We sell table tennis equipment to clubs and schools. Coaches there want players to train alone without stopping to pick up balls.
We need a floor-standing ball launcher that serves balls from the table's end, catches the returns and serves them again.

1. Table 2,740 x 1,525 mm, 760 mm high. Balls 40 mm (up to 40.6 mm), 2.7 g.
2. Serve 30 to 85 balls a minute, at up to 20 m/s.
3. Give topspin, backspin, sidespin either way, the mixtures between them, or no spin.
4. Release the ball 200 to 400 mm above the table, aimed from 8° down to 35° up.
5. Reach both far corners and anything between them, changing direction from one ball to the next without help. Spin and height may be set between drills.
6. Catch returns over the table's full width, up to 500 mm above it. Hold 100 balls.
7. One person wheels it. It weighs 17 kg at most, packs down without tools and then passes a door 800 mm wide and 2,000 mm high.
8. 230 V mains, 100 W at most. No finger can reach live mains while a jam is cleared.
9. The club clears jams and replaces worn parts with a screwdriver.
10. A separate control box hangs on the table frame's 25 mm tube.
11. Dry indoor halls, 10 to 35 °C.
12. 3,000 a year, at a works cost of 170 euros or less.
13. We make sports equipment. Tooling must pay back within 6,000 sets. Final assembly is manual, with hand tools and small bench presses.

## Design

**What the brief means in numbers**

- At 85 balls a minute there is 0.71 s between balls. A ball at 20 m/s carries 0.5 x 0.0027 x 20² = 0.54 J, so throwing takes 0.8 W on average. Speed is the problem, not power.
- Every single-file passage must pass 40.6 mm but stay too narrow for two balls side by side. I use 42 to 44 mm.
- People lean on things. I take 30 N downward on the muzzle and 10 N on the outer tip of the catch trough.

**Throwing and spinning the ball**

1. Two wheels grip the ball from opposite sides. A single wheel against a fixed pad gives the ball half its tread speed. With a 48 mm wheel, 20 m/s would need 40 m/s at the tread, or 15,900 rpm, and spin could not be set apart from speed. Two 48 mm wheels at 9,000 rpm run at π x 0.048 x 150 = 22.6 m/s.
2. The wheel axes are 86 mm apart, which leaves a 38 mm gap and squeezes the ball by 2 mm. Each wheel sits directly on a 24 V size 385 motor rated 8 mN m. That load slows it from 9,000 to 7,500 rpm, which makes 6.3 W. A guard closes each wheel in down to the barrel; if it ended at the wheel's axis, half the wheel would lie open at the side. It leaves gaps under 10 mm and passes the clamping knob by 0.7 mm.
3. Unequal wheel speeds give spin. The barrel rolls 90° each way with a click every 45°. With either wheel the faster, that gives eight spin directions, and equal speeds give none.
4. Roll and elevation are set by hand. Motors would add two drives and their wiring, and the brief allows setting between drills. This serves the cost aim.

**Getting balls from the trough to the head**

5. The store is low and a feed wheel pushes the balls up. A bowl above the head would feed by gravity, but returns collect below table height and the head is at 1,040 mm, so they would need lifting anyway.
6. The trough's outlet is at about 625 mm, over a bowl with its rim at 585 mm. The bowl holds about 6.7 litres and 100 balls fill 3.35 litres of that. Loose balls pack to 55 or 60%, so they fit. Its rim clears the column by 10 mm, which limits its diameter.
7. Balls can arch over the outlet. A nylon bar at 60 rpm strikes twice a turn and reaches 6 mm over the throat. A shelf 45 mm high leaves a V round the throat, so an arch must have a foot within the bar's reach.
8. A six-pocket acetal wheel sends balls along a 44 mm channel. Its worm motor gives 0.5 N m, which is 7.6 N at the 66 mm ball circle. The queue of about 26 balls weighs 0.7 N. The worm holds the queue without a brake. A flat on the shaft drives the wheel, and the hatch plate keeps it there; a set screw would lie behind the wheel, where no screwdriver fits.
9. The column is also the ball duct: 50 x 3 mm aluminium tube, 44 mm inside. A pole with a separate hose would need two pieces and a moving joint.

**Aiming while balls pass through**

10. The turret turns about the column's axis, so balls pass through its bearing. A 61810 bearing (50 x 65 x 7 mm) leaves room for a spindle with a 43 mm bore.
11. A NEMA 17 stepper drives an 18-tooth pinion round a fixed sector of a 98-tooth gear. Crossing 36° in 0.6 s at 90°/s takes 7.9 rad/s². With an estimated 0.016 kg m² that is 0.13 N m. The motor's 0.42 N m gives 2.3 N m through the gears when holding; I count on 1.2 N m when moving.
12. The sweep is 18° each way. The far corners need 13° with the turret's axis 0.5 m behind the table's end. At 22° the pinion's tips would reach 58 sin 22° + 10 = 31.7 mm, beyond the drive box's 31.5 mm inner half-width.
13. The head tilts from 10° down to 40° up on two trunnions. A rigid elbow fits only one angle, so a steel coil of 29 turns, 42.8 mm inside, carries the balls round the corner. Its turns stand apart so that it can shorten.
14. A knob clamps one trunnion. The head's 7 N at about 60 mm needs 0.4 N m. A 200 N clamp with friction 0.2 on both sides of a 12 mm radius gives 1.0 N m. A leaning hand turns the head to its stop.

**A net wider than the door**

15. A fixed 1.5 m frame cannot pass the door. The diagonals and trough arms therefore pivot in cradles on a steel hub and fold up beside two fixed uprights.
16. The trough arms are 12 x 1.5 mm S355 tube. The 10 N at the tip gives 10 x 697 / 116 = 60 MPa in bending and 10 x 477 / 232 = 21 MPa in torsion. The arms turn forward to the table's end, about 5 mm outside its sides.
17. The net leans back 3° to clear the raised head.

**Base, mains and leads**

18. An 8 mm steel frame under a moulded cover carries four braked castors and keeps weight low. The machine weighs 159 N. To bear a push of 30 N at head height, each tipping line must lie 30 x 1,040 / 159 = 196 mm from the centre of mass; at 100 mm, 15 N would tip it. The castors stand 225 mm out to each side and, by estimate, about 230 mm before and behind that centre. Turned inward by their 19 mm trail, they still leave 206 mm, or 31 N; to be tested.
19. The base shells are flame-retardant ABS because they enclose the mains. Two overlapping walls and a terminal cover stand between the jam hatch and the supply, but the ball channel's wall stops 21.5 mm above the floor and 20.5 mm below the roof.
20. The 24 V, 4.5 A supply and the driver board sit on one side cover. Spare loops let it lie open with the leads connected.
21. The head's leads rise inside the rear tube. The wheel motors' leads then hang in free loops, which follow sweep, tilt and roll without slip rings.

**How the pieces are made**

- Housings, bowl, cup and motor pods: moulded ABS, mostly with 2.5 mm walls, 0.6° draft. Most cross holes are drilled in jigs, which saves side cores. Both wheels share one set of tools for bracket, cap, guard, core and tyre.
- Turret plate, arms, head housing and wheel cores: moulded PA6-GF30 for stiffness.
- Feed wheel, sector and roll sleeve: moulded acetal, because they slide.
- Wheel guards: moulded clear polycarbonate. Hatch plate and window: die-cut polycarbonate.
- Tyres: NBR moulded onto the cores.
- Column, neck and rear tube: sawn from drawn tube. Barrel: turned, with milled scallops through which a wheel comes off sideways.
- Spindle, hubs and shafts: turned. Pinion: hobbed brass.
- Chassis frame, hub and cradles: laser-cut steel. Uprights and diagonals: bent C45 rod.
- Trough and tapes: die-cut polyester. The trough's panels are sewn together with 12 mm laps, the tapes to bought netting.
- Bought: motors, supply, inlet, castors, bearing, coil, knobs and fasteners.

**Order of assembly**

1. Build the feeder into the left shell, slide in the nut bars and close the base.
2. Fit frame, castors, plinth, tubes and bowl.
3. Clamp the net socket to the column, then fit the cup with bearing and sector.
4. Build barrel, pods and head. Hang the head between the arms, then screw these to the turret plate.
5. Lower the turret into the cup and secure it with the plug screw.
6. Connect the leads and close the service cover.
7. Draw the sewn net over the folded rods and plug in the control box.

To brush a wheel, remove three guard screws; to change it, its centre screw too. For a jam, open the door and remove four plate screws. The feed wheel then draws off by hand.

**Check against the brief**

1. Table and balls: met; narrowest rigid passage 42 mm.
2. Rate: the drive gives 95 pockets a minute. I estimate one in twenty stays empty at that rate; to be tested. So is even running at 5 rpm, for 30 balls a minute. Speed: 22.6 m/s at the free tread; ball speed to be tested.
3. Spin: met, eight directions and none.
4. Release and aim: met, 262 to 347 mm above the table, 10° down to 40° up.
5. Far corners: met, 18° against 13°. Change between balls: 0.6 s by calculation, to be tested.
6. Catching: the wings reach 1,550 mm wide and 637 mm above the table. Missed at the head's window, about 174 x 158 mm, where a return may bounce off the head. Missed also for slow, low balls near the table's corners: there the taut lip of the trough stands above the table top, by about 65 mm at its ends, and holds them back. The arms' legs must drop by more than this, to bring the lip below the table top; the trough's slope and the folding must then be worked out again. The head needs its window: can the buyer accept that gap? 100 balls: met.
7. Mass: met, 16.2 kg. Packed: met as drawn, about 550 mm wide over the castors and 1,730 mm high, no tools; the width is to be checked again with the lowered legs, which fold further out.
8. Power: about 60 W running, by estimate. Two stalled wheel motors alone take 96 W, so the controller must start them at half voltage, where they take 2 x 12 V x 1 A = 24 W, and then ramp them up. It must also cut them off when a jam stalls both. Neither is in the model yet; to be tested. Mains guarding: not shown, as a 12 mm test finger passes below and above the channel's wall. The wall must close both gaps round the leads.
9. Service: met for jams, throwing wheels, feed wheel, its motor and coil. Socket screws would need a hex key, so the coil's set screws and the screws at pods, plinth and the barrel's retaining spring are slotted; their grip is to be tested. Missed for all other motors and the pinion: the set screws on their shafts need a hex key. These must become slotted too, but a slot takes less tightening and the wheel motors' shafts have no flat, so their hold must first be worked out and tried. Missed also for the castors, which need a 16 mm spanner: their stems must take a screwdriver.
10. Control box: met; the hook is 28 mm wide inside.
11. Halls: dry air suits it; no joint is sealed, so it must stay indoors. Heat at 35 °C: not shown; it must be worked out for the wheel motors in their pods and the supply.
12. Cost: not costed; parts and work must be priced against the 170 euros. Hand settings, shared tools and bought motors serve it.
13. Assembly: met, with hand tools and bench presses. Tooling payback: not costed; the tools must be priced over 6,000 sets.

Weak spots I accept:
- Just beyond the table's net, short balls do not reach the side lines.
Weak spots that must go:
- The only stop is the mains rocker at the back. The control box needs a stop button that cuts power to all motors: missed. Its room must be worked out, as the box is only 19 mm deep behind its face and the board fills it. So must the contact that cuts the motors' 24 V, and the further cores in cable and plug.

The model that follows has none of these three yet: the lowered legs, the stop button and the slotted set screws on the shafts. All three hold up its release. So do the gaps at the channel's wall, the wheel motors' start and cut-off, the castors' stems, the heat at 35 °C, both costings and the buyer's answer on the head's window.

design.py (build123d, millimetres) builds the pieces and their assembly, and ends with product, the parts list, where each made piece names the folder of its shop programs. Its other words: bodies: what moves as one, the first standing still; joins: how the copies of a body hold; joints: a tree, each at 0 in the pose drawn; stops: copies that meet at the end of a range; couples: gears, screws, belts and cables; followers: pushed along until they touch; springs: their two ends; cables: drawn only; order: each copy with the way it comes from, and how far; show: about six seconds of the product at work; comes_out: pulls right out; slings: cloth or cord fast to two bodies; bends: pressed aside as the other moves; yearly: how many are made in a year; spec: the ratings, loads, sizes and flows of such a product; drives: what moves each axis; tools: tool points with their payload. Part 1 of 4:

FILE: design.py
"""Floor-standing two-wheel table tennis robot with its catch net and control box."""
import math
from functools import cache

from build123d import *


# Mouldings
WALL = 2.5  # with all ribs and bosses inside
DRAFT = 0.6  # on all walls along the pull
LEAN = math.tan(math.radians(DRAFT))
PILOT_22, PILOT_29, PILOT_35 = 1.75, 2.3, 2.8  # holes for thread-forming screws

# Chassis
CASTOR_H, CASTOR_D, CASTOR_TRAIL = 61, 50, 19
CASTORS = [(-225, -299), (225, -299), (-225, 165), (225, 165)]  # far enough out to bear 30 N at head height
CHASSIS_TOP, CHASSIS_SKIRT, CHASSIS_WAIST = 90, 22, 14
CHASSIS_SIDE = [(252, -327, 26), (252, -271, 26), (67, -271, 20), (67, 137, 20), (252, 137, 26), (252, 193, 26)]
WAIST_FROM, WAIST_TO = -158, -12
FRAME_T, FRAME_INSET = 8, 9  # steel frame under the cover
FRAME_WINDOW = (-37, 37, -200, -75, 8)  # saves weight between the foot screws
FRAME_Z = CHASSIS_TOP - WALL - FRAME_T
LEG_GROOVE, LEG_GROOVE_FROM = (11, 12.4), 10  # from the edge of the rear legs
NUT_BAR, NUT_BAR_X = (76, 12, 6), 30  # tapped steel bars that lie across both shells, and their screws from the middle
FOOT_BARS, ROOF_BARS = [-215, -60, 86], [-130, -38, 38]  # y
FOOT_SCREWS, PLINTH_SCREWS = ([(side * NUT_BAR_X, y) for y in bars for side in (1, -1)] for bars in (FOOT_BARS, ROOF_BARS))
EARTH_HOLE, EARTH_SCREW = (0, 55), (0, 8)  # way and screw of the frame's earth wire

# Base; places on its sides are (y, z)
BASE_FRONT, BASE_REAR, BASE_TOP, BASE_EDGE = -245, 115, 295, 7
BASE_HALF = 60  # half the width
SHELL_SCREWS = [(-217, 207), (-217, 150), (70, 110), (70, 271)]
HATCH = [(-206, 116, 20), (40, 116, 6), (40, 273, 6), (-181, 273, 6), (-206, 232, 6)]
DOOR = [(109, 106, 7), (109, 284, 7), (-185, 284, 14), (-243, 178, 30), (-226, 106, 58)]
DOOR_IN, DOOR_OUT = BASE_HALF + 0.3, BASE_HALF + 12
HINGE_Y, HINGE_X = 103.5, BASE_HALF + 5.8
HINGE_LUGS, HINGE_LUG, HINGE_PIN = [113, 277], 6, (3, 12)
DOOR_SCREW = (-222, 187)
GRILLE_D, GRILLE_RISE, GRILLE_SLOTS, GRILLE_PITCH = 80, 8, 12, 4.3
WINDOW, WINDOW_FRAME, WINDOW_OPEN, WINDOW_RISE = (-144, 142), (96, 40), (75, 19), 4
PANE = (80, 24, 1.5)
INLET_Z, INLET_CUT = 160, (27.5, 47.5)  # IEC 60320 C14 inlet with switch
SOCKET_Z = 115  # GX16 socket of the control cable
SUPPLY_AT, SUPPLY_SIZE, SUPPLY_HOLES, SUPPLY_X = (52, 194), (129, 97, 30), (105, 77), -56
DRIVER_AT, DRIVER_SIZE, DRIVER_HOLES, DRIVER_X = (-85, 143), (130, 76), (120, 66), -51
BOARD_T = 1.6
VENTS = [(20 + 8 * k, z) for k in range(5) for z in (113, 271)]
SERVICE, SERVICE_SIZE = (-40, 190), (292, 184)  # cover in the left side that carries supply and driver board
SERVICE_SCREWS = [(y, z) for y in (-178, -10, 98) for z in (106, 274)]
SERVICE_WINDOWS = [[(-152, 103), (-18, 103), (-18, 245), (-180, 245), (-180, 135), (-152, 135)], [(-10, 128), (102, 128), (102, 260), (-10, 260)]]
PARTITION_Y, SCREEN_H = 46.2, 32  # the right shell's wall and the channel's screen overlap, and keep a finger in the hatch from the mains
PLUGS = {"supply": (56, -12), "feed": (-52, 18), "stirrer": (-22, 31), "control": (30, -31), "counter": (56, 16), "upper": (-4, 31), "lower": (14, 31), "stepper": (33, 31), "home": (47, 31)}  # on the driver board
BIGHT_L, BIGHT_Z = 35, (241, 281)  # spare loop of the board's leads: how far forward it runs, its lower and upper run

# Feed
FEED = (-104, 211)  # axis of the delivery wheel, behind the grille
FEED_R, STAR_R, POCKETS = 66, 72, 6  # circle of the balls, tips and pockets of the wheel
DUCT, DUCT_BEND, DUCT_TOP = 44, 60, 272
DUCT_BACK = -DUCT / 2 - WALL
FEED_HUB_X, FEED_COLLAR, FEED_SPIGOT = -21.5, (14, 8), (10, 8)  # brass hub of the wheel: diameters and lengths
DUCT_SCREWS = [(-168, 122), (-2, 121), (-38, 258), (-200, 256)]
PLATE_SCREWS = [(-186, 135), (22, 135), (33.5, 262), (-197.4, 224)]
COUNTER, COUNTER_HOLES, COUNTER_FOOT = (-3, 236), 22, 2.8
WORM_HOLES = [(x, y) for x in (-25, 8) for y in (-9, 9)]  # face of the 46 x 32 worm gear motor

# Plinth, bowl and column
NECK_Y, STIR_Y, STAY_Y = FEED[0] - FEED_R, -112, 70
PLINTH_FRONT, PLINTH_REAR, PLINTH_HALF = -203, 92, 42
PLINTH_H, SOCKET_H = 34, 62
STIR_LEAD_Y = -58
TUBE_D, TUBE_WALL, STAY_D, STAY_WALL = 50, 3, 25, 2.5  # drawn tube to EN 754-7, within 0.15 on the diameter
TUBE_PLAY = 0.4  # in the moulded sockets, taken up by crush ribs
TUBE_FOOT, LOCK_Z = DUCT_TOP + 0.2, BASE_TOP + SOCKET_H - 7
BOWL_Z, BOWL_R, BOWL_H, BOWL_SOCKET, BOWL_LOCK, FUNNEL = 385, 130, 200, 20, 12, 12
THROAT_TOP = BOWL_SOCKET + 3
SHELF_H, SUMP_R, SUMP_ANGLE, SUMP_LEAN = 45, 23, 65, 10  # a shelf in the bowl leaves a V round the throat, so that an arch of balls has a foot within the bar's reach
STIR_D, STIR_BUSH = 12, 18
STIR_POINT = 58  # corner of the bar before it is rounded; its tips pass the V's walls by just under a ball
STIR_FOOT, STIR_SEAT, STIR_BAR = BASE_TOP + PLINTH_H + 4, 42.5, 46  # shaft's end; bush and bar above the bowl's foot: the bar meets the lowest balls at their middles

# Turret
PLATE_Z, PLATE_D, PLATE_SKIRT, TRAY_HALF, TRAY_REAR = 960, 104, 13.5, 42, 115
CUP_TOP, CUP_D, CUP_H, CUP_COLLAR, BOX_HALF, BOX_REAR = PLATE_Z - 14, 86, 60, 10, 34, 92
CUP_LUG, CUP_LUG_ANGLE, CUP_RIB_Y, BOX_SCREW = (20, 5, 10), 0, 25, (32, 930)  # width, rise and height of the lugs; the screw's (y, z)
COLUMN_TOP, STAY_TOP = 922, 910  # under their shoulders in the cup
COLLAR_LOCK, COLLAR_ANGLE = CUP_TOP - CUP_H - 5, 135
BEARING, BEARING_SEAT, BEARING_TOP = (50, 65, 7), 64.91, 942
PLUG_Z, PLUG_D = 930, 20
SPINDLE_D, SPINDLE_H, SPINDLE_BORE, SPINDLE_FOOT = 62, 12, 43, 926
SWEEP_POSE, SWEEP_LIMIT = 10, 18
SWEEP_STOP_Y = 75  # a fin under the plate meets the box's walls just past the limits
MODULE, SECTOR_TEETH, PINION_TEETH, SECTOR_SPAN, BACKLASH = 1, 98, 18, 17, 0.2
STEPPER_Y, STEPPER_HOLES = MODULE * (SECTOR_TEETH + PINION_TEETH) / 2, 31  # NEMA 17
PINION_Z, PINION_HUB, PINION_FACE = 934, 7, 8
SECTOR_SCREWS = [(-17, 38.5), (17, 38.5)]
HOME_Y, HOME_SCREW, HOME_LEAD = 38, (7, 38), (-7, 38)
LEAD_HOLES, LEAD_TIE_Z, TRAY_HOLE = [(-23, 52), (23, 52)], CUP_TOP - CUP_H + WALL + 3.85, (0, 84.5)
LEAD_HOLE_D, TRAY_SLOT = 10, (15, 8)  # these pass the leads' JST XH plugs
LEAD_LOOP_Z = 785  # the wheel motors' leads hang down to here, and so reach round the head at either end of its roll
COVER_FRONT, COVER_STEPS = 32, [(42, 115, 6), (38, 106, 35), (32, 90, 60)]  # half width, rear, top
COVER_SCREWS = [(-25, 110), (25, 110)]
COVER_SLOTS, SLOT_PITCH, SLOT_Z = 9, 5, (38, 55)

# Yoke and head; lengths along the barrel count from the pivot
PIVOT_Y, PIVOT_Z, ELEVATION = -80, 80, (-10, 40)
ARM_X, ARM_T, ARM_BOSS, ARM_BOSS_D, ARM_FOOT = 36.5, 9, 14, 44, (-24, 25)
ARM_SCREWS, ARM_TAB = [(32, -19.5), (32, 20.5)], 3.4
TRIM_PEGS = [(-27, 42), (-2, 14)]
PIVOT_COVER_D, PIVOT_SCREWS, LOCK_X = 41, 23.5, 6.7
LOCK_STUD = 16  # the upper wheel's guard passes over the knob when the head is raised and rolled
TRUNNION_D, LUG_T, DIAL_D, DIAL_W, DIAL_TICKS = 24, 4.2, 46, 16, 36
DIAL_X = ARM_X + ARM_BOSS + 0.5
TRUNNIONS = [(1, ARM_X + ARM_BOSS - 0.5), (-1, DIAL_X + DIAL_W - 4.5)]  # side and end
COIL_D, COIL_WIRE, COIL_TURNS, COIL_BEND, COIL_SEAT = 45, 2.2, 29, 66, 4
COIL_PITCH, COIL_GRIP = 2.9, 22.9  # as fitted; radius at which a cone point sits between two turns
SPINDLE_GRIPS, HOUSING_GRIPS = (55, 235), (120, 300)  # angles of the set screws that hold the coil's ends
HOUSING_D, HOUSING_FRONT, HOUSING_REAR = 72, 22, 18
SLEEVE_R, SLEEVE_ANGLES, SLEEVE_REAR = 31.3, (90, 210, 330), 3.3
COLLAR_D, COLLAR_FACE, COLLAR_FRONT, ROLL, ROLL_STEP = 76, 31.5, 42.9, 90, 45
ROLL_LUG = 6
BARREL_D, BARREL_BORE, BARREL_REAR, MUZZLE = 50, 42, -2.5, 105
RING_D, RING_T = 47, 1.6  # groove of the spiral ring
WHEEL_AT, WHEEL_OFF, WHEEL_D, WHEEL_W = 68, 43, 48, 12
WHEEL_BORE, CORE_BOSS, CORE_D, CORE_T, CORE_KEYS = 10, 15, 38, 4, 8  # rigid core that the tyre is moulded on and keyed through
WHEEL_PLAY, WHEEL_FLAT, WHEEL_FLAT_L = 0.1, 4.2, 8  # the wheel slides onto its hub by hand; the flat that drives it, from the axis, and its length in the core
SCALLOP_R = 28  # cut right across the barrel round each wheel, which comes off sideways through it
LEAF_NOTCH_W, LEAF_NOTCH_REAR, LEAF_NOTCH_R = 8, 42.5, 3.5  # lets the ball retaining spring into the bore
LEAF_AT, LEAF_T, LEAF_W = 36, 0.15, 4.4  # ball retaining spring, which only a passing ball bends
LEAF_PATH = [9.8, (-50, 1), 9.4, (75, 1), 2]  # its crest stands 4 into the bore
POD_X, POD_D, POD_SEAM, POD_END, POD_POSTS, POD_DOME = 21, 48, 49.5, 57.5, 18.3, (27, 1.5)
PAD_HALF, PAD_SCREWS, PAD_SEAT, PAD_EDGES, PAD_STEP = 25, 15, 8, (-12, 10), 3.5
GUARD_R, GUARD_W, GUARD_BOLTS, GUARD_ANGLES = 33, 37, 29.6, (10, 90, 170)
GUARD_FOOT, GUARD_CHEEK = 30, 26  # the rim ends this far from the barrel's axis, just over the roll collar; radius of the cheek beside the wheel
MOTOR_HOLES, MOTOR_TURN, HUB_SCREW_Z = 8, 45, 15  # 385 motor

# Net frame
HUB_Y, HUB_T, HUB_HALF, HUB_Z, HUB_TAB = -54, 3, 109, (754, 882), 826
TAB_W, TAB_L, TAB_RELIEF, PLUG_WELD = 56, 20, 4, 12
NET_LEAN = 3  # backward, which clears the pods at full elevation and sweep
NET_SOCKET, NET_SOCKET_WALL, NET_SOCKET_L, NET_PIN, NET_PIN_L, NET_LOCK_Z = 20, 1.8, 50, 16, 45, 800
STRAP_T, STRAP_W, STRAP_EAR, STRAP_R, STRAP_Z, STRAP_GAP = 2.5, 50, 50, 3, 800, 3  # slit collar on the column
STRAP_BOLTS = [(41, -14), (41, 14)]
NET_SOCKET_Y = -(TUBE_D / 2 + STRAP_T + NET_SOCKET / 2)
ROD_D, UPRIGHT_X, UPRIGHT_FOOT, UPRIGHT_KNEE, HOOD_ANGLE, HOOD_R, HOOD_L = 8, 100, 785, 1290, 70, 60, 298
UPRIGHT_Y, UPRIGHT_HOLE, UPRIGHT_SADDLE = HUB_Y - ROD_D / 2, 12, 75
SADDLE_T, SADDLE_W, SADDLE_PATH = 2, 14, [ROD_D / 2, (180, ROD_D / 2 + 0.2), ROD_D / 2]  # holds a rod where a hole would weaken it
DIAGONAL_PIVOT, DIAGONAL_RISE, DIAGONAL_L = (58, 840), 34.5, 650  # (x, z)
DIAGONAL_KNEE, DIAGONAL_END, DIAGONAL_FOLD = (12.5, 80), 235, 45  # angle and radius; what follows; how far the rod folds up
BOOM_D, BOOM_WALL, BOOM_PIVOT, BOOM_RISE, BOOM_FOLD = 12, 1.5, (78, 778), 1.5, 77  # arm in the trough's hem
BOOM_L, BOOM_R, LEG_L = 667, 30, 447  # it turns forward beside the table, and its leg carries the trough's side and lip
CRADLE_T, CRADLE_W, CRADLE_EAR, CRADLE_PLAY, ROD_TAIL = 2, 32, 8, 0.4, 27  # a rod pivots in its cradle: open, it lies on one end of the floor; folded, its tail meets the other

# Cloth; places on a wing are (x, z)
CLOTH, TAPE, NARROW_TAPE, MESH, TWINE = 1, 22, 18, 18, 1.2
LAP = 12  # seam allowance: it is turned against the next panel and stitched through; here it stays in its own plane
SLEEVE_W, SLEEVE_FOOT, SLEEVE_MOUTH, POCKET_L = 26, 884, 1230, 60  # the plies of sleeves and pockets are stitched together along both edges; here they stay parallel
HEM_FROM, HEM_FLAP, HEM_R = 128, 20, BOOM_D / 2 + 0.1
CROSS_TAPES = [(1102, 8), (1186, 26)]  # height and sag
WING_X, NET_TOP = 775, 1398
OUTLET_HALF, OUTLET_REAR, OUTLET_FRONT, OUTLET_Z, CHUTE_H, CHUTE_R = 55, -135, -260, 620, 50, 3
LIP, LIP_HEM = (110, -500, 668), 0.16  # front edge of the trough, and the share of its slope that is doubled
SIDE_TOP = [(117, 1010), (230, 1020), (335, 1066), (520, 1172), (600, 1215), (WING_X - TAPE, 1340)]  # the side net, folded back behind the wing
SIDE_BOTTOM = [(117, 888), (225, 860), (370, 835), (560, 830), (WING_X - TAPE, 836)]
SIDE_ROLL, SIDE_TIE_W = 33, 12  # the last 750 of a side net, which reach the table's net post, are rolled up and strapped to the upright
PAD, BIB, FOAM = (220, 143, 14), (191, 50, 16), 10  # width, height, corner
PAD_FOOT, BIB_TOP = 748.5, 926

# Control box; places on its face
CASE, CASE_H, CASE_BACK, CASE_BOARD, CASE_CABLE = (160, 112), 24, 4, 14.5, (38, 9.5)
CASE_SCREWS, CASE_SEAT = [(x, y) for x in (-70, 70) for y in (-46, 46)], CASE_BOARD - 2
CASE_POSTS = [(-40, 27), (0, 27), (40, 27), (-54, -13), (-12, -27), (31, -8)]  # carry the board under the keys
PANEL, PANEL_PLUG, OVERLAY_T = (150, 102), (63, 19), 0.5
POINT_KEYS = [(11.2 * k, 27) for k in range(-5, 6)]
LAMPS = [(x, 36) for x, _ in POINT_KEYS]
BARS = [(-33, y) for y in (-6, -20, -34)]
ROUND_KEYS = POINT_KEYS + [(x, y) for _, y in BARS for x in (-54, -12)] + [(x, -15) for x in (18, 31, 44)]
WIDE_KEYS = [(-36, 14), (0, 14), (38, 14), (31, -2)]
KEY_D, KEY_WIDE, BAR_SIZE, DIGITS, DIGITS_SIZE = 6, (13, 7), (26, 4), (31, -33), (39, 20)
SWITCH_H, KEY_PLAY = 2.5, 0.3  # C&K PTS810 tact switch, and the free travel of the key over it
CASE_AT, CASE_TILT = (0, -136.7, 660.2), 40  # where it lies in the trough
HOLDER_T, HOLDER_W, HOLDER_FROM, HOLDER_SCREWS = 2, 30, -5, [(-55, 0), (-15, 0)]
HOLDER_PATH = [112, (90, 2), 24, (90, 2), 10]  # hooks on the 25 mm tube of a table's frame

# Accessories that lie in the trough
CLAMP_T, CLAMP_AT, CLAMP_TURN = 16, (14, -55.4), -3.6  # place on the trough's back
FRONT_CLAMP_AT = (5, -62)  # the other side net's, on the trough's front
BRUSH_T, BRUSH_AT, BRUSH_TURN = 12, (81, 20.1), 95  # place on the apron

BOTTOM = (Align.CENTER, Align.CENTER, Align.MIN)
CUT = Mode.SUBTRACT


def polar(r, angle, x=0, y=0):
    return x + r * math.cos(math.radians(angle)), y + r * math.sin(math.radians(angle))


def grid(width, height, x=0, y=0):
    return [(x + i * width / 2, y + j * height / 2) for i in (-1, 1) for j in (-1, 1)]


def outline(*points):
    """A sketch through (x, y) or (x, y, corner radius)."""
    with BuildSketch() as shape:
        Polygon(*[p[:2] for p in points], align=None)
        for x, y, *radius in points:
            if radius and radius[0] > 0:
                fillet(shape.vertices().sort_by_distance((x, y, 0))[0], radius[0])
    return shape.sketch


def slab(x0, x1, y0, y1, r=0):
    return outline((x0, y0, r), (x1, y0, r), (x1, y1, r), (x0, y1, r))


def centred(size, at=(0, 0), r=0, grow=0):
    return slab(at[0] - size[0] / 2 - grow, at[0] + size[0] / 2 + grow, at[1] - size[1] / 2 - grow, at[1] + size[1] / 2 + grow, r)


def disc(d, at=(0, 0)):
    with BuildSketch() as shape:
        with Locations(at):
            Circle(d / 2)
    return shape.sketch


def inset(sketch, distance):
    with BuildSketch() as shape:
        add(sketch)
        offset(amount=-distance, kind=Kind.INTERSECTION)
    return shape.sketch


def prism(sketch, z0, z1, edge=0, taper=DRAFT):
    """The sketch drawn from z0 to z1, narrowing by its draft, with the far edge rounded."""
    way = math.copysign(1, z1 - z0)
    with BuildPart() as body:
        extrude(Pos(0, 0, z0) * sketch, abs(z1 - z0), dir=(0, 0, way))
        if taper:
            draft(body.faces().filter_by(lambda f: abs(f.normal_at().Z) < 0.5), Plane((0, 0, z0), z_dir=(0, 0, way)), taper)
        if edge:
            fillet(body.edges().group_by(Axis.Z)[-(way > 0)], edge)
    return body.part


def boss(d, z0, z1, places=((0, 0),), taper=DRAFT, mode=Mode.ADD):
    """Round bosses of diameter d at z0 that narrow toward z1."""
    height = abs(z1 - z0)
    with Locations(*[Plane((x, y, z0), x_dir=(1, 0, 0), z_dir=(0, 0, z1 - z0)) for x, y in places]):
        if taper:
            Cone(d / 2, d / 2 - height * math.tan(math.radians(taper)), height, align=BOTTOM, mode=mode)
        else:
            Cylinder(d / 2, height, align=BOTTOM, mode=mode)


def bore(d, z0, z1, places=((0, 0),), taper=DRAFT):
    boss(d, z0, z1, places, taper, CUT)


def holes(d, z0, z1, places=((0, 0),)):
    boss(d, z0, z1, places, 0, CUT)


def pilot(d, z0, z1, places):
    """Deep holes for thread-forming screws: d across at half their depth."""
    bore(d + abs(z1 - z0) * LEAN, z0, z1, places)


def tied(d, at, angle, reach):
    """The outline of a boss that runs square into a wall."""
    return Pos(*at) * Rot(0, 0, angle) * outline((-d / 2, -d / 2, d / 2 - 0.2), (reach, -d / 2), (reach, d / 2), (-d / 2, d / 2, d / 2 - 0.2))


def tube_room(z0, z1, at=(0, 0)):
    """The bore for a 50 mm tube, narrowest at z0."""
    return prism(disc(TUBE_D + TUBE_PLAY, at), z0, z1, taper=-DRAFT)


def tube_socket(z0, z1, at=(0, 0), first=15):
    """Cuts that bore, and leaves six crush ribs that grip the tube all along."""
    add(tube_room(z0, z1, at), mode=CUT)
    boss(2, z0, z1, [polar(TUBE_D / 2 + 1, angle, *at) for angle in range(first, 360, 60)], taper=0)


def peg(d, start, way, length, mode=Mode.ADD):
    with Locations(Plane(start, z_dir=way)):
        Cylinder(d / 2, length, align=BOTTOM, mode=mode)


def cross_hole(d, start, way, depth):
    peg(d, start, way, depth, CUT)


def block(x0, x1, y0, y1, z0, z1, mode=Mode.ADD):
    with Locations((x0, y0, z0)):
        Box(x1 - x0, y1 - y0, z1 - z0, align=Align.MIN, mode=mode)


def turned(*profile, mode=Mode.ADD):
    """Revolves (r, z) or (r, z, corner radius) about Z."""
    revolve(Plane.XZ * outline(*profile), Axis.Z, mode=mode)


def walk(path, side=0.0, grow=0.0):
    """Edges in XZ along a path of lengths and (angle, radius), from the origin toward +X; side shifts them to the left, grow widens each radius."""
    here, heading, edges = Vector(0, 0, 0), 0.0, []
    left = lambda a: Vector(-math.sin(a), 0, math.cos(a))
    for step in path:
        if isinstance(step, tuple):
            turn, radius = math.radians(step[0]), math.copysign(step[1] + grow, step[0])
            centre = here + left(heading) * radius
            edges.append(Edge.make_three_point_arc(*[centre - left(heading + turn * f) * (radius - side) for f in (0, 0.5, 1)]))
            heading += turn
            here = centre - left(heading) * radius
        else:
            ahead = here + Vector(math.cos(heading), 0, math.sin(heading)) * step
            edges.append(Edge.make_line(here + left(heading) * side, ahead + left(heading) * side))
            here = ahead
    return edges


def folded(path, thickness, width):
    """A strip that starts flat on z = 0 and is folded along a path with inside radii."""
    under, over = (walk(path, side, thickness / 2) for side in (-thickness / 2, thickness / 2))
    ends = [Edge.make_line(under[0] @ 0, over[0] @ 0), Edge.make_line(under[-1] @ 1, over[-1] @ 1)]
    extrude(Pos(0, -width / 2, thickness / 2) * Face(Wire(under + over + ends)), width, dir=(0, 1, 0))


def bent_rod(path, d, wall=0):
    with BuildSketch(Plane.YZ) as section:
        Circle(d / 2)
        if wall:
            Circle(d / 2 - wall, mode=CUT)
    sweep(section.sketch, Wire(walk(path)))


def tooth_points(teeth, index):
    """One involute tooth, counter-clockwise: root, three points up the flank, three down, root."""
    pitch = MODULE * teeth / 2
    base, root = pitch * math.cos(math.radians(20)), pitch - 1.25 * MODULE
    involute = lambda r: math.tan(math.acos(min(base / r, 1))) - math.acos(min(base / r, 1))
    half = lambda r: math.degrees((math.pi * MODULE / 2 - BACKLASH / 2) / (2 * pitch) + involute(pitch) - involute(r))
    radii = [root, max(base, root + 0.3), pitch + 0.1 * MODULE, pitch + MODULE]
    middle = 360 * index / teeth
    return [polar(r, middle - half(r)) for r in radii] + [polar(r, middle + half(r)) for r in radii[::-1]]


def toothed(teeth, indices, *closing):
    with BuildSketch() as shape:
        with BuildLine():
            rows = [tooth_points(teeth, k) for k in indices]
            for k, p in enumerate(rows):
                Line(p[0], p[1])
                ThreePointArc(*p[1:4])
                Line(p[3], p[4])
                ThreePointArc(*p[4:7])
                Polyline(p[6], p[7], *(closing if k == len(rows) - 1 else ()), rows[(k + 1) % len(rows)][0])
        make_face()
    return shape.sketch


def seat(at, out, across=None):
    return Location(Plane(at, x_dir=across, z_dir=out))


def sideways(x, y=0, z=0, side=1):
    """Places a piece that is drawn in (y, z) and rises along +x, or its mirror image along -x."""
    return seat((x, y, z), (side, 0, 0), (0, side, 0))


# ---- Chassis

def chassis_outline():
    return outline(*CHASSIS_SIDE, *[(-x, y, r) for x, y, r in CHASSIS_SIDE[::-1]])


def waist_notch():
    low, high = -CHASSIS_SKIRT - 1, -CHASSIS_WAIST
    with BuildPart() as notch:
        extrude(Plane.YZ * outline((WAIST_FROM, low), (WAIST_TO, low), (WAIST_TO - 14, high), (WAIST_FROM + 14, high)), 240, both=True)
    return notch.part


def make_chassis_cover():
    seat_half = BASE_HALF - 2
    with BuildPart() as cover:
        add(prism(chassis_outline(), -CHASSIS_SKIRT, 0, edge=8))
        add(prism(inset(chassis_outline(), WALL), -CHASSIS_SKIRT, -WALL, edge=8 - WALL), mode=CUT)
        add(waist_notch(), mode=CUT)
        cradle = outline((-seat_half, -1), (seat_half, -1), (seat_half, seat_half * LEAN), (0, 0.01), (-seat_half, seat_half * LEAN))  # follows the draft of the shells
        extrude(Plane.XZ.offset(-BASE_REAR + 7) * cradle, BASE_REAR - BASE_FRONT - 14)
        groove = inset(chassis_outline(), LEG_GROOVE[0]) - inset(chassis_outline(), LEG_GROOVE[1]) - slab(-BASE_HALF, BASE_HALF, -300, 300) - slab(-300, 300, -400, LEG_GROOVE_FROM)
        extrude(groove, 0.8, dir=(0, 0, -1), mode=CUT)
        holes(5.5, -WALL, 1, FOOT_SCREWS)
        holes(9, -WALL, 1, [EARTH_HOLE])
    return cover.part


def make_chassis_frame(tapped=True):
    with BuildPart() as frame:
        extrude(inset(chassis_outline(), FRAME_INSET), FRAME_T)
        extrude(slab(*FRAME_WINDOW), FRAME_T, mode=CUT)
        holes(5.8, 0, FRAME_T, FOOT_SCREWS)
        holes(12, 0, FRAME_T, CASTORS)
        holes(14, 0, FRAME_T, [EARTH_HOLE])
        if tapped:
            holes(4, 0, FRAME_T, [EARTH_SCREW])
    return frame.part


def make_castor_boss():
    height = FRAME_Z - CASTOR_H
    with BuildPart() as part:
        turned((5, 0), (9.5, 0), (10, 0.5), (10, height), (5.85, height), (5.85, height + 2.5), (5, height + 2.5))  # the spigot centres it for welding
    return part.part


# ---- Base

def shell_body(less=0.0):
    sketch = outline((BASE_FRONT + less, CHASSIS_TOP + less), (BASE_REAR - less, CHASSIS_TOP + less), (BASE_REAR - less, BASE_TOP - less, 12 - less), (BASE_FRONT + less, BASE_TOP - less, 40 - less))
    with BuildPart() as body:
        add(prism(sketch, 0, BASE_HALF - less))
        fillet(body.edges().group_by(Axis.Z)[-1].sort_by(Axis.Y)[1:], BASE_EDGE - less)
    return body.part


def shell_notches():
    """Half holes in the split for tubes, cables, inlet and socket."""
    top = [(NECK_Y, TUBE_D + TUBE_PLAY), (0, TUBE_D + TUBE_PLAY), (STAY_Y, 17), (STIR_LEAD_Y, 11)]
    rounds = [((y, BASE_TOP - 4, 0), (0, 1, 0), d) for y, d in top] + [((EARTH_HOLE[1], CHASSIS_TOP + 4, 0), (0, -1, 0), 9), ((BASE_REAR - 4, SOCKET_Z, 0), (1, 0, 0), 16.2)]
    inlet = prism(slab(BASE_REAR - 5, BASE_REAR + 30, INLET_Z - INLET_CUT[1] / 2 - 0.15, INLET_Z + INLET_CUT[1] / 2 + 0.15), 0, INLET_CUT[0] / 2)
    return [inlet, *[Solid.make_cylinder(d / 2, 30, Plane(at, z_dir=way)) for at, way, d in rounds]]


def bar_seats():
    """(y, outer face of the shell, way in) of the nut bars."""
    return [(y, CHASSIS_TOP, 1) for y in FOOT_BARS] + [(y, BASE_TOP, -1) for y in ROOF_BARS]


def bar_slot():
    """Two lipped rails that hold a nut bar against floor or roof."""
    half, top = NUT_BAR[1] / 2, WALL + NUT_BAR[2] + 0.5
    return [outline(*[(side * y, z) for y, z in ((half, 0.6), (half + 2.4, 0.6), (half + 2.4, top + 2.4), (half - 2.6, top + 2.4), (half - 2.6, top), (half, top))]) for side in (1, -1)]


def shell_half(drilled):
    inner = BASE_HALF - WALL
    with BuildPart() as shell:
        add(shell_body())
        add(shell_body(WALL), mode=CUT)
        add(shell_notches(), mode=CUT)
        for y, z, inward in bar_seats():
            slot = Pos(y, z) * Rot(0, 0, 90 - 90 * inward)
            add([prism(slot * rail, inner + 0.5, 0) & shell_body(1) for rail in bar_slot()])
            add(prism(slot * slab(-1, 1, 1, WALL + NUT_BAR[2] - 2), inner + 0.5, NUT_BAR[0] / 2 + 0.2) & shell_body(1))  # stops the bar's end
            if drilled:
                cross_hole(5.5, (y, z - inward, NUT_BAR_X), (0, inward, 0), WALL + 2)
    return shell.part


def make_nut_bar():
    length, width, height = NUT_BAR
    with BuildPart() as bar:
        extrude(centred((width, height)), length)
        for side in (-1, 1):
            cross_hole(5, (0, -height, length / 2 + side * NUT_BAR_X), (0, 1, 0), 2 * height)
    return bar.part


def make_right_shell(drilled=True):
    inner = BASE_HALF - WALL
    with BuildPart() as shell:
        add(shell_half(drilled))
        add(prism(outline(*HATCH), inner - 1, BASE_HALF + 1, taper=0), mode=CUT)
        add(prism(slab(PARTITION_Y - 1.3, PARTITION_Y + 1.3, CHASSIS_TOP + 0.5, BASE_TOP - 0.5), inner + 0.5, 0) & shell_body(1))
        boss(13, inner + 0.5, 0, SHELL_SCREWS)
        bore(8.8, BASE_HALF, 4, SHELL_SCREWS)
        holes(8.2, 0, 1.5, SHELL_SCREWS)
        holes(3.8, 0, 5, SHELL_SCREWS)
        boss(9.5, inner + 0.5, BASE_HALF - 9, [DOOR_SCREW])
        holes(5, BASE_HALF, BASE_HALF - 6, [DOOR_SCREW])
        holes(4.3, BASE_HALF, BASE_HALF - 9, [DOOR_SCREW])
        for z in HINGE_LUGS:
            lug = prism(centred((6.4, HINGE_LUG), (HINGE_Y, z)), BASE_HALF - 0.5, HINGE_X + 3.2)
            add(lug.fillet(3, lug.edges().group_by(Axis.Z)[-1].filter_by(Axis.Y)))
            if drilled:
                cross_hole(HINGE_PIN[0], (HINGE_Y, z - HINGE_LUG, HINGE_X), (0, 1, 0), 2 * HINGE_LUG)
    return shell.part


def service_outline(grow=0.0):
    return centred(SERVICE_SIZE, SERVICE, 8 + grow, grow)


def vents(z0, z1):
    return [prism(centred((3, 14), at, 1.4), z0, z1, taper=0) for at in VENTS]


def make_left_shell(drilled=True):
    inner = BASE_HALF - WALL
    floor = inner - WALL
    with BuildPart() as shell:
        add(shell_half(drilled))
        add(prism(service_outline(WALL), inner + 0.5, floor, taper=0))
        add(prism(service_outline(0.3), inner, BASE_HALF + 1, taper=0), mode=CUT)
        add([prism(outline(*[(y, z, 2) for y, z in window]), floor, inner, taper=0) for window in SERVICE_WINDOWS] + vents(floor, inner), mode=CUT)
        boss(9.2, inner, -1.5, SHELL_SCREWS)
        bore(5, BASE_HALF, 12, SHELL_SCREWS)
        pilot(PILOT_35, -1.5, 10, SHELL_SCREWS)
        boss(7.6, inner, -DUCT_BACK, DUCT_SCREWS)
        bore(3.6, BASE_HALF, 10 - DUCT_BACK + 2, DUCT_SCREWS)
        holes(PILOT_35, -DUCT_BACK, 10 - DUCT_BACK, DUCT_SCREWS)
        boss(6.4, floor, inner - 8, SERVICE_SCREWS)
        holes(PILOT_29, inner - 8, inner, SERVICE_SCREWS)
        mirror(about=Plane.YZ, mode=Mode.REPLACE)
    return shell.part


def make_service_cover():
    inner = BASE_HALF - WALL
    supply, driver = grid(*SUPPLY_HOLES[::-1], *SUPPLY_AT), grid(*DRIVER_HOLES, *DRIVER_AT)
    with BuildPart() as cover:
        add(prism(service_outline(), inner, BASE_HALF, edge=0.6))
        boss(6.2, inner, -DRIVER_X, driver)
        holes(PILOT_29, -DRIVER_X, inner + 0.5, driver)
        boss(8, inner, -SUPPLY_X, supply)
        holes(3.4, -SUPPLY_X, BASE_HALF, supply)
        holes(3.2, inner, BASE_HALF, SERVICE_SCREWS)
        add(vents(inner, BASE_HALF), mode=CUT)
        mirror(about=Plane.YZ, mode=Mode.REPLACE)
    return cover.part


def door_relief():
    """Room for the door's rear edge to swing round its pins."""
    wedge = outline((HINGE_Y - 1, DOOR_IN - 1), (HINGE_Y + 30, DOOR_IN - 1), (HINGE_Y + 30, HINGE_X - 0.8), (HINGE_Y + 5, HINGE_X - 0.8))
    with BuildPart() as relief:
        extrude(Plane.XZ.offset(-BASE_TOP - 10) * wedge, BASE_TOP - CHASSIS_TOP + 20)
        add([prism(slab(HINGE_Y, HINGE_Y + 30, z - HINGE_LUG / 2 - 0.4, z + HINGE_LUG / 2 + 0.4), DOOR_IN, DOOR_OUT - WALL - 0.2) for z in HINGE_LUGS])
    return relief.part


def door_room(less):
    """The door's body, less a wall."""
    with BuildPart() as body:
        add(prism(inset(outline(*DOOR), less) if less else outline(*DOOR), DOOR_IN, DOOR_OUT - less, edge=5 - less))
        boss(GRILLE_D - less, DOOR_OUT - less, DOOR_OUT + GRILLE_RISE - 1.3 * less, [FEED], taper=37)
        add(prism(centred(WINDOW_FRAME, WINDOW, 6, -less / 2), DOOR_OUT - less, DOOR_OUT + WINDOW_RISE - less, taper=50))
    return body.part


def hinge_holes():
    return [((HINGE_Y, DOOR[0][1] - 1, HINGE_X), (0, 1, 0)), ((HINGE_Y, DOOR[1][1] + 1, HINGE_X), (0, -1, 0))]


def make_door(drilled=True):
    crown, sill = DOOR_OUT + GRILLE_RISE, DOOR_OUT + WINDOW_RISE
    rows = [(k - (GRILLE_SLOTS - 1) / 2) * GRILLE_PITCH for k in range(GRILLE_SLOTS)]
    with BuildPart() as door:
        add(door_room(0))
        add(door_room(WALL), mode=CUT)
        add(door_relief(), mode=CUT)
        bore(62, crown, crown - 1, [FEED], taper=30)
        add([prism(centred((2 * math.sqrt(26 ** 2 - z * z), 1.9), (FEED[0], FEED[1] + z), 0.9), crown - 5, crown, taper=0) for z in rows], mode=CUT)
        add(prism(centred(WINDOW_OPEN, WINDOW, grow=1.5), sill, sill - 1.5, taper=45), mode=CUT)
        add(prism(centred(WINDOW_OPEN, WINDOW), sill, DOOR_OUT, taper=0), mode=CUT)
        boss(9, DOOR_OUT - 2, BASE_HALF, [DOOR_SCREW])
        bore(4.7, BASE_HALF, DOOR_OUT, [DOOR_SCREW])
        if drilled:
            for at, way in hinge_holes():
                cross_hole(3.2, at, way, 7)
    return door.part


def make_window_pane():
    with BuildPart() as pane:
        extrude(centred(PANE, r=2), PANE[2])
    return pane.part


# ---- Feed

def duct_wall(side, upper_only=False):
    """A wall along the balls' path: side 1 is the outer one, -1 the inner."""
    bottom = FEED[1] - FEED_R
    rails = []
    for away in (side * DUCT / 2, side * (DUCT / 2 + 2.8)):
        first, second = FEED_R + away, DUCT_BEND + away
        knee = (-DUCT_BEND, bottom + DUCT_BEND)
        begin = -40 if upper_only else -90
        edges = [Edge.make_three_point_arc(*[polar(second, a, *knee) for a in (begin, begin / 2, 0)]), Edge.make_line(polar(second, 0, *knee), (away, DUCT_TOP))]
        if not upper_only:
            edges = [Edge.make_three_point_arc(*[polar(first, a, *FEED) for a in (180, 225, 270)]), Edge.make_line(polar(first, 270, *FEED), polar(second, -90, *knee)), *edges]
            edges.insert(0, Edge.make_line((NECK_Y - away, DUCT_TOP), polar(first, 180, *FEED)))
        rails.append(edges)
    ends = [Edge.make_line(rails[0][k] @ -k, rails[1][k] @ -k) for k in (0, -1)]
    with BuildSketch() as wall:
        make_face(rails[0] + rails[1] + ends)
    return wall.sketch


def feed_motor_holes():
    return [(FEED[0] + x, FEED[1] + y) for x, y in WORM_HOLES]


def counter_holes():
    return [(COUNTER[0], COUNTER[1] + side * COUNTER_HOLES / 2) for side in (-1, 1)]


def make_ball_channel():
    top, rear = WALL + DUCT, PARTITION_Y - 1.5
    with BuildPart() as channel:
        extrude(outline((-207, 114, 6), (rear, 114), (rear, DUCT_TOP), (-207, DUCT_TOP, 6)), WALL)
        add(prism(slab(rear - 2.2, rear, 114, DUCT_TOP), WALL, SCREEN_H))
        add(prism(duct_wall(1), WALL, top))
        add(prism(duct_wall(-1), WALL, WALL + 14))  # a low rail beside the wheel keeps the balls from following it round
        add(prism(inset(duct_wall(-1, True), 0.1), WALL, top))
        boss(9, WALL, top, PLATE_SCREWS[:3])
        add(prism(tied(9, PLATE_SCREWS[3], 0, 4.4), WALL, top))
        bore(5.6, 0, top - 11, PLATE_SCREWS)
        holes(PILOT_29, top, top - 9, PLATE_SCREWS)
        holes(3.8, 0, WALL, DUCT_SCREWS)
        holes(11, 0, WALL, [FEED])
        holes(3.4, 0, WALL, feed_motor_holes())
        holes(8, 0, WALL, [COUNTER])
        boss(4.8, 0, -COUNTER_FOOT, counter_holes())
        holes(PILOT_22, -COUNTER_FOOT, WALL, counter_holes())
    return channel.part


def make_guard_plate():
    with BuildPart() as plate:
        extrude(inset(outline(*HATCH), 1), 2)
        holes(3.2, 0, 2, PLATE_SCREWS)
        holes(8.4, 0, 2, [FEED])
    return plate.part


FEED_HUB_PROFILE = [(FEED_COLLAR[0] / 2, 0), (FEED_COLLAR[0] / 2, FEED_COLLAR[1]), (FEED_SPIGOT[0] / 2, FEED_COLLAR[1]), (FEED_SPIGOT[0] / 2, FEED_COLLAR[1] + FEED_SPIGOT[1] - 0.5), (FEED_SPIGOT[0] / 2 - 0.5, FEED_COLLAR[1] + FEED_SPIGOT[1])]


def make_feed_hub():
    length = FEED_HUB_PROFILE[-1][1]
    with BuildPart() as hub:
        turned((0, 0), *FEED_HUB_PROFILE, (0, length))  # its knurled spigot is pressed into the delivery wheel
        holes(6.05, 0, length)
        block(-2, 2, 2.55, 3.5, 1, length)  # lies on the shaft's flat; the guard plate keeps the wheel on the shaft
    return hub.part


def star(less=0.0):
    with BuildSketch() as shape:
        Circle(STAR_R - less)
        with PolarLocations(FEED_R, POCKETS):
            Circle(DUCT / 2 + less, mode=CUT)
        fillet(shape.vertices(), 4 - less)
    return shape.sketch


def make_delivery_wheel():
    end, collar = DUCT / 2 - 0.3, FEED_HUB_X + FEED_COLLAR[1]
    floor = collar + FEED_SPIGOT[1] + 0.5
    with BuildPart() as wheel:
        add(prism(star(), -4, 4))
        add(prism(star(2.2), -4, 1.5), mode=CUT)
        boss(FEED_SPIGOT[0] + 5.2, 2, collar)
        boss(11.6, 2, end)
        boss(8, end, end + 3, taper=0)  # runs in the guard plate
        bore(5.6, end + 3, floor)
        holes(FEED_SPIGOT[0] - 0.05, collar, floor)
    return wheel.part


# ---- Plinth, bowl and column

def base_roof():
    """The drafted top of the two shells, on which the plinth stands."""
    with BuildPart() as roof:
        extrude(Plane.XZ * outline((-70, -9), (70, -9), (70, -70 * LEAN), (0, 0), (-70, -70 * LEAN)), 240, both=True)
    return roof.part


def plinth_body(less=0.0):
    with BuildPart() as body:
        add(prism(slab(less - PLINTH_HALF, PLINTH_HALF - less, PLINTH_FRONT + less, PLINTH_REAR - less, 18 - less), -1, PLINTH_H - less, edge=4 - less))
    return body.part


def socket_radius(d, z):
    """Outside of a plinth socket for a tube of diameter d, at height z."""
    return d / 2 + 2.9 + (BASE_TOP + SOCKET_H - z) * LEAN


def tube_locks():
    """Screws through the plinth's sockets: y and side. The rear tube is shut in between base and cup."""
    return [(NECK_Y, -1), (0, -1), (0, 1)]


def stir_motor_holes():
    return [(y, STIR_Y - x) for x, y in WORM_HOLES]


def make_plinth(drilled=True):
    deck = PLINTH_H - WALL
    with BuildPart() as plinth:
        add(plinth_body())
        add(plinth_body(WALL), mode=CUT)
        for y, d in ((NECK_Y, TUBE_D), (0, TUBE_D), (STAY_Y, STAY_D)):
            boss(2 * socket_radius(d, BASE_TOP + SOCKET_H), SOCKET_H, deck + 0.5, [(0, y)], taper=-DRAFT)
        for y in (NECK_Y, 0):
            tube_socket(SOCKET_H, deck, (0, y))
        bore(STAY_D + 0.3, SOCKET_H, deck, [(0, STAY_Y)], taper=-DRAFT)
        add([prism(centred((2 * PLINTH_HALF - 3.2, 1.9), (0, y)), deck + 0.5, 14) for y in ROOF_BARS])
        boss(11, deck + 0.5, -1, PLINTH_SCREWS)
        bore(6.1, -1, PLINTH_H, PLINTH_SCREWS)
        add(base_roof(), mode=CUT)
        holes(11, deck, PLINTH_H, [(0, STIR_Y)])
        holes(3.4, deck, PLINTH_H, stir_motor_holes())
        if drilled:
            for y, side in tube_locks():
                cross_hole(3.4, (side * (TUBE_D / 2 + 4), y, LOCK_Z - BASE_TOP), (-side, 0, 0), 6)
    return plinth.part


def tube(d, wall, length, tapped):
    """tapped: (height, angle) of the M3 holes."""
    with BuildPart() as part:
        boss(d, 0, length, taper=0)
        holes(d - 2 * wall, 0, length)
        for z, angle in tapped:
            cross_hole(3, (*polar(d / 2 + 1, angle), z), (*polar(-1, angle), 0), wall + 2)
    return part.part


COLUMN = (TUBE_D, TUBE_WALL, COLUMN_TOP - TUBE_FOOT, [(LOCK_Z - TUBE_FOOT, 0), (LOCK_Z - TUBE_FOOT, 180), (COLLAR_LOCK - TUBE_FOOT, COLLAR_ANGLE)])
NECK = (TUBE_D, TUBE_WALL, BOWL_Z + BOWL_SOCKET - TUBE_FOOT, [(LOCK_Z - TUBE_FOOT, 180), (BOWL_Z + BOWL_LOCK - TUBE_FOOT, 270)])
STAY = (STAY_D, STAY_WALL, STAY_TOP - BASE_TOP, [])


def make_column():
    return tube(*COLUMN)


def make_neck():
    return tube(*NECK)


def make_rear_tube():
    return tube(*STAY)


def bowl_floor(r, less, rise=0):
    """A point (r, z) of the funnel, a wall further in."""
    slope = math.radians(FUNNEL)
    return r, 25 + rise + (r - 28) * math.tan(slope) + less / math.cos(slope)


def bowl_shelf(less):
    """The room under the shelf: all but a V round the throat that opens toward the stirrer."""
    r, beyond = SUMP_R + WALL - less, BOWL_R + 20
    apex = -r / math.sin(math.radians(SUMP_ANGLE))
    vee = outline((0, apex, r), *[polar(4 * BOWL_R, 90 + side * SUMP_ANGLE, 0, apex) for side in (-1, 1)])
    with BuildPart() as shelf:
        turned((10, BOWL_SOCKET), (beyond, BOWL_SOCKET), bowl_floor(beyond, less, SHELF_H), bowl_floor(10, less, SHELF_H))
        add(prism(vee, BOWL_SOCKET, BOWL_H, taper=-SUMP_LEAN), mode=CUT)
        fillet([edge for edge in shelf.edges(Select.NEW) if edge.bounding_box().min.Z > BOWL_SOCKET + SHELF_H], 2 + less)
    return shelf.part


def bowl_body(less):
    """Funnel, shelf, heel and wall of the bowl, a wall further in."""
    top = BOWL_H - WALL + less
    with BuildPart() as body:
        turned((0, bowl_floor(20, less)[1]), bowl_floor(20, less), (*bowl_floor(BOWL_R - 5 - less, less), 25 - less), (BOWL_R - less, top), (0, top))
        add(bowl_shelf(less), mode=CUT)
        fillet(body.edges(Select.NEW), 5 - less)
    return body.part


def bowl_room():
    with BuildPart() as room:
        add(bowl_body(WALL))
        turned((0, THROAT_TOP), (DUCT / 2, THROAT_TOP), (DUCT / 2 + 2, THROAT_TOP + 6), (0, THROAT_TOP + 6))
        fillet(room.edges(Select.NEW), 2)
    return room.part


def make_bowl(drilled=True):
    stirrer, foot = (0, STIR_Y - NECK_Y), STIR_SEAT - 16
    with BuildPart() as bowl:
        add(bowl_body(0))
        boss(TUBE_D + 5.4, 0, SHELF_H, taper=-DRAFT)
        fillet(bowl.edges(Select.NEW), 2)
        boss(2 * BOWL_R + 10, BOWL_H - WALL, BOWL_H, taper=0)
        bore(DUCT, THROAT_TOP, 0, taper=-DRAFT)
        tube_socket(BOWL_SOCKET, 0)
        add(prism(disc(STIR_BUSH + 5.4, stirrer), STIR_SEAT, foot))
        add(bowl_room(), mode=CUT)
        add(prism(disc(STIR_BUSH + 5.5, stirrer), foot, STIR_SEAT) & Pos(0, 0, -1) * bowl_room())
        holes(STIR_BUSH - 0.09, STIR_SEAT, STIR_SEAT - 3, [stirrer])  # the stirring bar keeps the bush down
        bore(STIR_BUSH - 0.09, STIR_SEAT - 3, foot, [stirrer], taper=-DRAFT)
        if drilled:
            cross_hole(3.4, (0, -29, BOWL_LOCK), (0, 1, 0), 6)
    return bowl.part


def make_stirrer_shaft():
    r, shoulder = STIR_D / 2 - 0.02, BOWL_Z + STIR_BAR - STIR_FOOT
    with BuildPart() as shaft:
        turned((0, 0), (r - 0.4, 0), (r, 0.4), (r, shoulder), (4, shoulder), (4, shoulder + 6.4), (3.6, shoulder + 6.8), (0, shoulder + 6.8))  # the spigot is knurled
        holes(6.05, 0, 9)
        holes(5.8, 0, 10)
        holes(4, shoulder + 6.8, shoulder - 3.2)
        holes(3.3, shoulder + 6.8, shoulder - 5.2)
        cross_hole(3, (r + 1, 0, 4.5), (-1, 0, 0), 6)
    return shaft.part


def lozenge():
    return outline((STIR_POINT, 0, 4), (0, 12, 20), (-STIR_POINT, 0, 4), (0, -12, 20))


def make_stirring_bar():
    with BuildPart() as bar:
        add(prism(lozenge(), 0, 9, edge=1.5))
        add(prism(inset(lozenge(), 2), 0, 7), mode=CUT)
        boss(13, 8, 0)
        holes(7.96, 0, 7)
        holes(4.3, 0, 9)
    return bar.part


# ---- Turret

def keyhole(d, half, rear, corner):
    with BuildSketch() as shape:
        add(Rot(0, 0, 90) * disc(d))
        add(slab(-half, half, 0, rear, corner))
    return shape.sketch


def cup_body(less=0.0):
    return prism(keyhole(CUP_D - 2 * less, BOX_HALF - less, BOX_REAR - less, 8 - less), 0, less - CUP_H, edge=3.5 - less)


def cup_radius(z):
    return CUP_D / 2 - (CUP_TOP - z) * LEAN

def make_cup(machined=True):
    floor, top, stay, column = WALL - CUP_H, BEARING_TOP - CUP_TOP, [(0, STAY_Y)], COLUMN_TOP - CUP_TOP
    (wide, rise, high), r = CUP_LUG, CUP_D / 2
    with BuildPart() as cup:
        add(cup_body())
        for side in (-1, 1):  # hollow lugs under the plate, and the ribs at the box
            turn = Rot(0, 0, 90 - side * (90 - CUP_LUG_ANGLE))
            add(prism(turn * outline((r - 4, -wide / 2), (r + rise, -wide / 2, 5), (r + rise, wide / 2, 5), (r - 4, wide / 2)), 0, -high, edge=2))
            add(prism(turn * (centred((12, wide - 4.4), (r + rise - 8.2, 0), 2.8) - disc(CUP_D - 0.6)), 0, 2.4 - high), mode=CUT)
            add(prism(centred((6, 2.4), (side * (BOX_HALF + 1.5), CUP_RIB_Y), 0.8), 0, -2 * high))
        add(cup_body(WALL), mode=CUT)
        boss(69.6, top, floor - 0.5, taper=-DRAFT)  # sleeve with the seat of the 61810 bearing
        bore(BEARING[1] - 0.6, top, floor)
        for angle in range(0, 360, 60):  # ribs that guide the column and carry the bearing
            add([prism(Rot(0, 0, angle) * slab(inner, 34, -1.2, 1.2), floor, z) for inner, z in ((23, column + WALL), (29.7, top - BEARING[2]))])
        boss(TUBE_D - 0.4, column, column + WALL, taper=0)  # shoulder on the column's top
        holes(TUBE_D - 2 * TUBE_WALL, column, column + WALL)
        for inner, z in ((3.65, PLUG_Z + 5), (1.9, PLUG_Z - 3.35)):  # the plug's nut lies on the lower ribs; the upper ones keep it from turning
            add([prism(slab(side * inner, side * 5.85, -41.95, -33.45), floor, z - CUP_TOP) for side in (-1, 1)])
        add(prism(tied(5, (BOX_HALF - 4.5, BOX_SCREW[0]), 0, 2.8), floor, BOX_SCREW[1] - CUP_TOP + 3))
        boss(56, -CUP_H, -CUP_H - CUP_COLLAR)
        tube_socket(column, -CUP_H - CUP_COLLAR, first=0)
        boss(30.6, floor, STAY_TOP - CUP_TOP + WALL, stay)
        bore(STAY_D + 0.3, STAY_TOP - CUP_TOP, -CUP_H, stay, taper=-DRAFT)
        holes(17, STAY_TOP - CUP_TOP, STAY_TOP - CUP_TOP + WALL, stay)
        for x, y in SECTOR_SCREWS:  # hollow piers on the sleeve
            turn = Rot(0, 0, math.degrees(math.atan2(y, x)))
            add(prism(turn * outline((33.5, -6), (47.2, -6, 3.5), (47.2, 6, 3.5), (33.5, 6)), floor, top - 7))
            add(prism(turn * slab(35.2, 45, -3.8, 3.8, 1.5), -CUP_H, top - 9.5), mode=CUT)
        boss(6.4, top - 7.5, top, SECTOR_SCREWS)
        holes(PILOT_29, top, top - 8, SECTOR_SCREWS)
        add([prism(centred((3.2, 16), (side * (BOX_HALF - WALL), SWEEP_STOP_Y - 6)) & keyhole(CUP_D - 3, BOX_HALF - 1.5, BOX_REAR - 2, 6), floor, 0) for side in (-1, 1)])  # pads for the sweep stop
        holes(LEAD_HOLE_D, floor, -CUP_H, LEAD_HOLES)
        if machined:
            holes(BEARING_SEAT, top, top - BEARING[2])
            cross_hole(5.2, (0, -CUP_D / 2 - 1, PLUG_Z - CUP_TOP), (0, 1, 0), 14)
            cross_hole(1.8, (BOX_HALF, BOX_SCREW[0], BOX_SCREW[1] - CUP_TOP), (-1, 0, 0), 9)
            cross_hole(3.4, (*polar(29, COLLAR_ANGLE), COLLAR_LOCK - CUP_TOP), (*polar(-1, COLLAR_ANGLE), 0), 6)
    return cup.part


PLUG_SEAT = cup_radius(PLUG_Z + PLUG_D / 2)
PLUG_PROFILE = [(0, 23.8 - PLUG_SEAT), (1.5, 23.8 - PLUG_SEAT), (1.9, 24.2 - PLUG_SEAT), (1.9, -9), (2.5, -8.4), (2.5, 0), (PLUG_D / 2, 0), (PLUG_D / 2, 4.2), (PLUG_D / 2 - 0.8, 5), (0, 5)]


def make_plug_screw():
    with BuildPart() as plug:
        turned(*PLUG_PROFILE)  # its dog point runs in the spindle's groove and keeps the turret in
        block(-PLUG_D, PLUG_D, -0.75, 0.75, 3.5, 6, CUT)
    return plug.part


def make_sector():
    span = 360 * (SECTOR_SPAN / 2 + 0.5) / SECTOR_TEETH
    with BuildPart() as sector:
        extrude(toothed(SECTOR_TEETH, range(-(SECTOR_SPAN // 2), SECTOR_SPAN // 2 + 1), polar(47.75, span), polar(28, span), polar(28, -span), polar(47.75, -span)), 6)
        holes(2 * 30.6, 0, 6)  # this edge holds the bearing's outer ring down
        holes(2 * 45.4, 3, 6)
        holes(3.1, 0, 3, [(y, -x) for x, y in SECTOR_SCREWS])
        boss(4.8, 0, -2.5, [(HOME_SCREW[1], -HOME_SCREW[0])])
        holes(PILOT_22, -2.5, 3, [(HOME_SCREW[1], -HOME_SCREW[0])])
        extrude(centred((24, 3), (HOME_LEAD[1] - 10.5, -HOME_LEAD[0]), 1.4), 3, dir=(0, 0, 1), mode=CUT)  # the switch's lead is laid in from the edge
    return sector.part


def make_pinion():
    tip = MODULE * (PINION_TEETH + 2) / 2
    with BuildPart() as pinion:
        extrude(Pos(0, 0, PINION_HUB) * toothed(PINION_TEETH, range(PINION_TEETH)), PINION_FACE)
        turned((tip - 2, PINION_HUB), (tip + 2, PINION_HUB), (tip + 2, PINION_HUB + 2), mode=CUT)  # lead-in: the teeth find the sector's as the turret is lowered
        boss(13, 0, PINION_HUB, taper=0)
        holes(5.02, 0, PINION_HUB + PINION_FACE)
        cross_hole(3, (0, 7, 4), (0, -1, 0), 6)
    return pinion.part


def spindle_profile():
    foot, groove, hub = SPINDLE_FOOT - PLATE_Z, PLUG_Z - PLATE_Z, BEARING_TOP - PLATE_Z
    r, inner = BEARING[0] / 2 - 0.01, SPINDLE_BORE / 2  # a g6 seat for the 61810 bearing: the head's load turns with this ring, and the turret goes in and out by hand
    outside = [(r - 0.5, foot), (r, foot + 0.5), (r, groove - 2.3), (23.5, groove - 2.3), (23.5, groove + 2.3), (r, groove + 2.3), (r, hub), (r + 0.065, hub + 0.3), (r + 0.065 - hub * LEAN, 0), (SPINDLE_D / 2, 0), (SPINDLE_D / 2, SPINDLE_H - 1), (SPINDLE_D / 2 - 1, SPINDLE_H)]
    inside = [(24.3, SPINDLE_H), (23.8, SPINDLE_H - 0.5), (23.8, COIL_SEAT), (inner, COIL_SEAT), (inner, foot + 1), (inner + 1, foot)]
    return outside, inside


def coil_grips(angles, end):
    """(angle, z) of the valley between the coil's first two turns, when its end lies at z = end."""
    return [(angle, end + COIL_WIRE / 2 + COIL_PITCH * (angle / 360 + 0.5)) for angle in angles]


def make_spindle():
    outside, inside = spindle_profile()
    with BuildPart() as spindle:
        turned(*outside, *inside)  # its knurled taper is pressed into the plate's hub
        for angle, z in coil_grips(SPINDLE_GRIPS, COIL_SEAT):
            cross_hole(3, (*polar(COIL_D / 2, angle), z), (*polar(1, angle), 0), 10)
    return spindle.part


def plate_body(less=0.0):
    return prism(keyhole(PLATE_D - 2 * less, TRAY_HALF + 0.5 - less, TRAY_REAR + 0.5 - less, 4.5 - less), -PLATE_SKIRT, -5 if not less else -3)


def arm_screws():
    return [(side * x, y) for side in (1, -1) for x, y in ARM_SCREWS]


def make_turret_plate():
    hub, stepper = BEARING_TOP - PLATE_Z, (0, STEPPER_Y)
    with BuildPart() as plate:
        add(plate_body())
        add(prism(keyhole(PLATE_D - 0.8, TRAY_HALF + 0.15, TRAY_REAR + 0.15, 4), -5, 0))
        add(plate_body(WALL), mode=CUT)
        boss(55.2, -2, hub)
        bore(BEARING[0] + 0.04, hub, 0, taper=-DRAFT)
        add([prism(Rot(0, 0, angle) * slab(26.5, PLATE_D / 2 - 1.5, -0.9, 0.9), -2.5, -10) for angle in (0, 180, 240, 300)])
        add([prism(slab(side * 33 - 0.9, side * 33 + 0.9, 30, TRAY_REAR - 1), -2.5, -9) for side in (-1, 1)])
        add(prism(centred((10, 3), (0, SWEEP_STOP_Y)), -2.5, -19))
        boss(6.4, -2.5, -10, arm_screws() + COVER_SCREWS)
        holes(PILOT_29, 0, -10, arm_screws() + COVER_SCREWS)
        boss(9.5, -2.5, -8, [(0, HOME_Y)])
        holes(6.05, -8, -5, [(0, HOME_Y)])
        holes(4.5, -5, -2.5, [(0, HOME_Y)])
        holes(22.2, 0, -3, [stepper])
        holes(3.4, 0, -3, grid(STEPPER_HOLES, STEPPER_HOLES, *stepper))
        extrude(centred(TRAY_SLOT, TRAY_HOLE, 2), 3, dir=(0, 0, -1), mode=CUT)
    return plate.part


def cover_body(less=0.0):
    with BuildPart() as body:
        for k, (half, rear, top) in enumerate(COVER_STEPS):
            add(prism(slab(less - half, half - less, COVER_FRONT + 0.15 * k + less, rear - less, 3.8 - less), 0, top - less, edge=2.6 - less))
    return body.part


def cover_slots(side):
    """The vents of one side, as far as a side core reaches."""
    middle = (COVER_FRONT + COVER_STEPS[-1][1]) / 2
    return [Solid.make_box(30, 2.2, SLOT_Z[1] - SLOT_Z[0], Plane((side * 43 - 15, middle + (k - (COVER_SLOTS - 1) / 2) * SLOT_PITCH - 1.1, SLOT_Z[0]))) for k in range(COVER_SLOTS)]
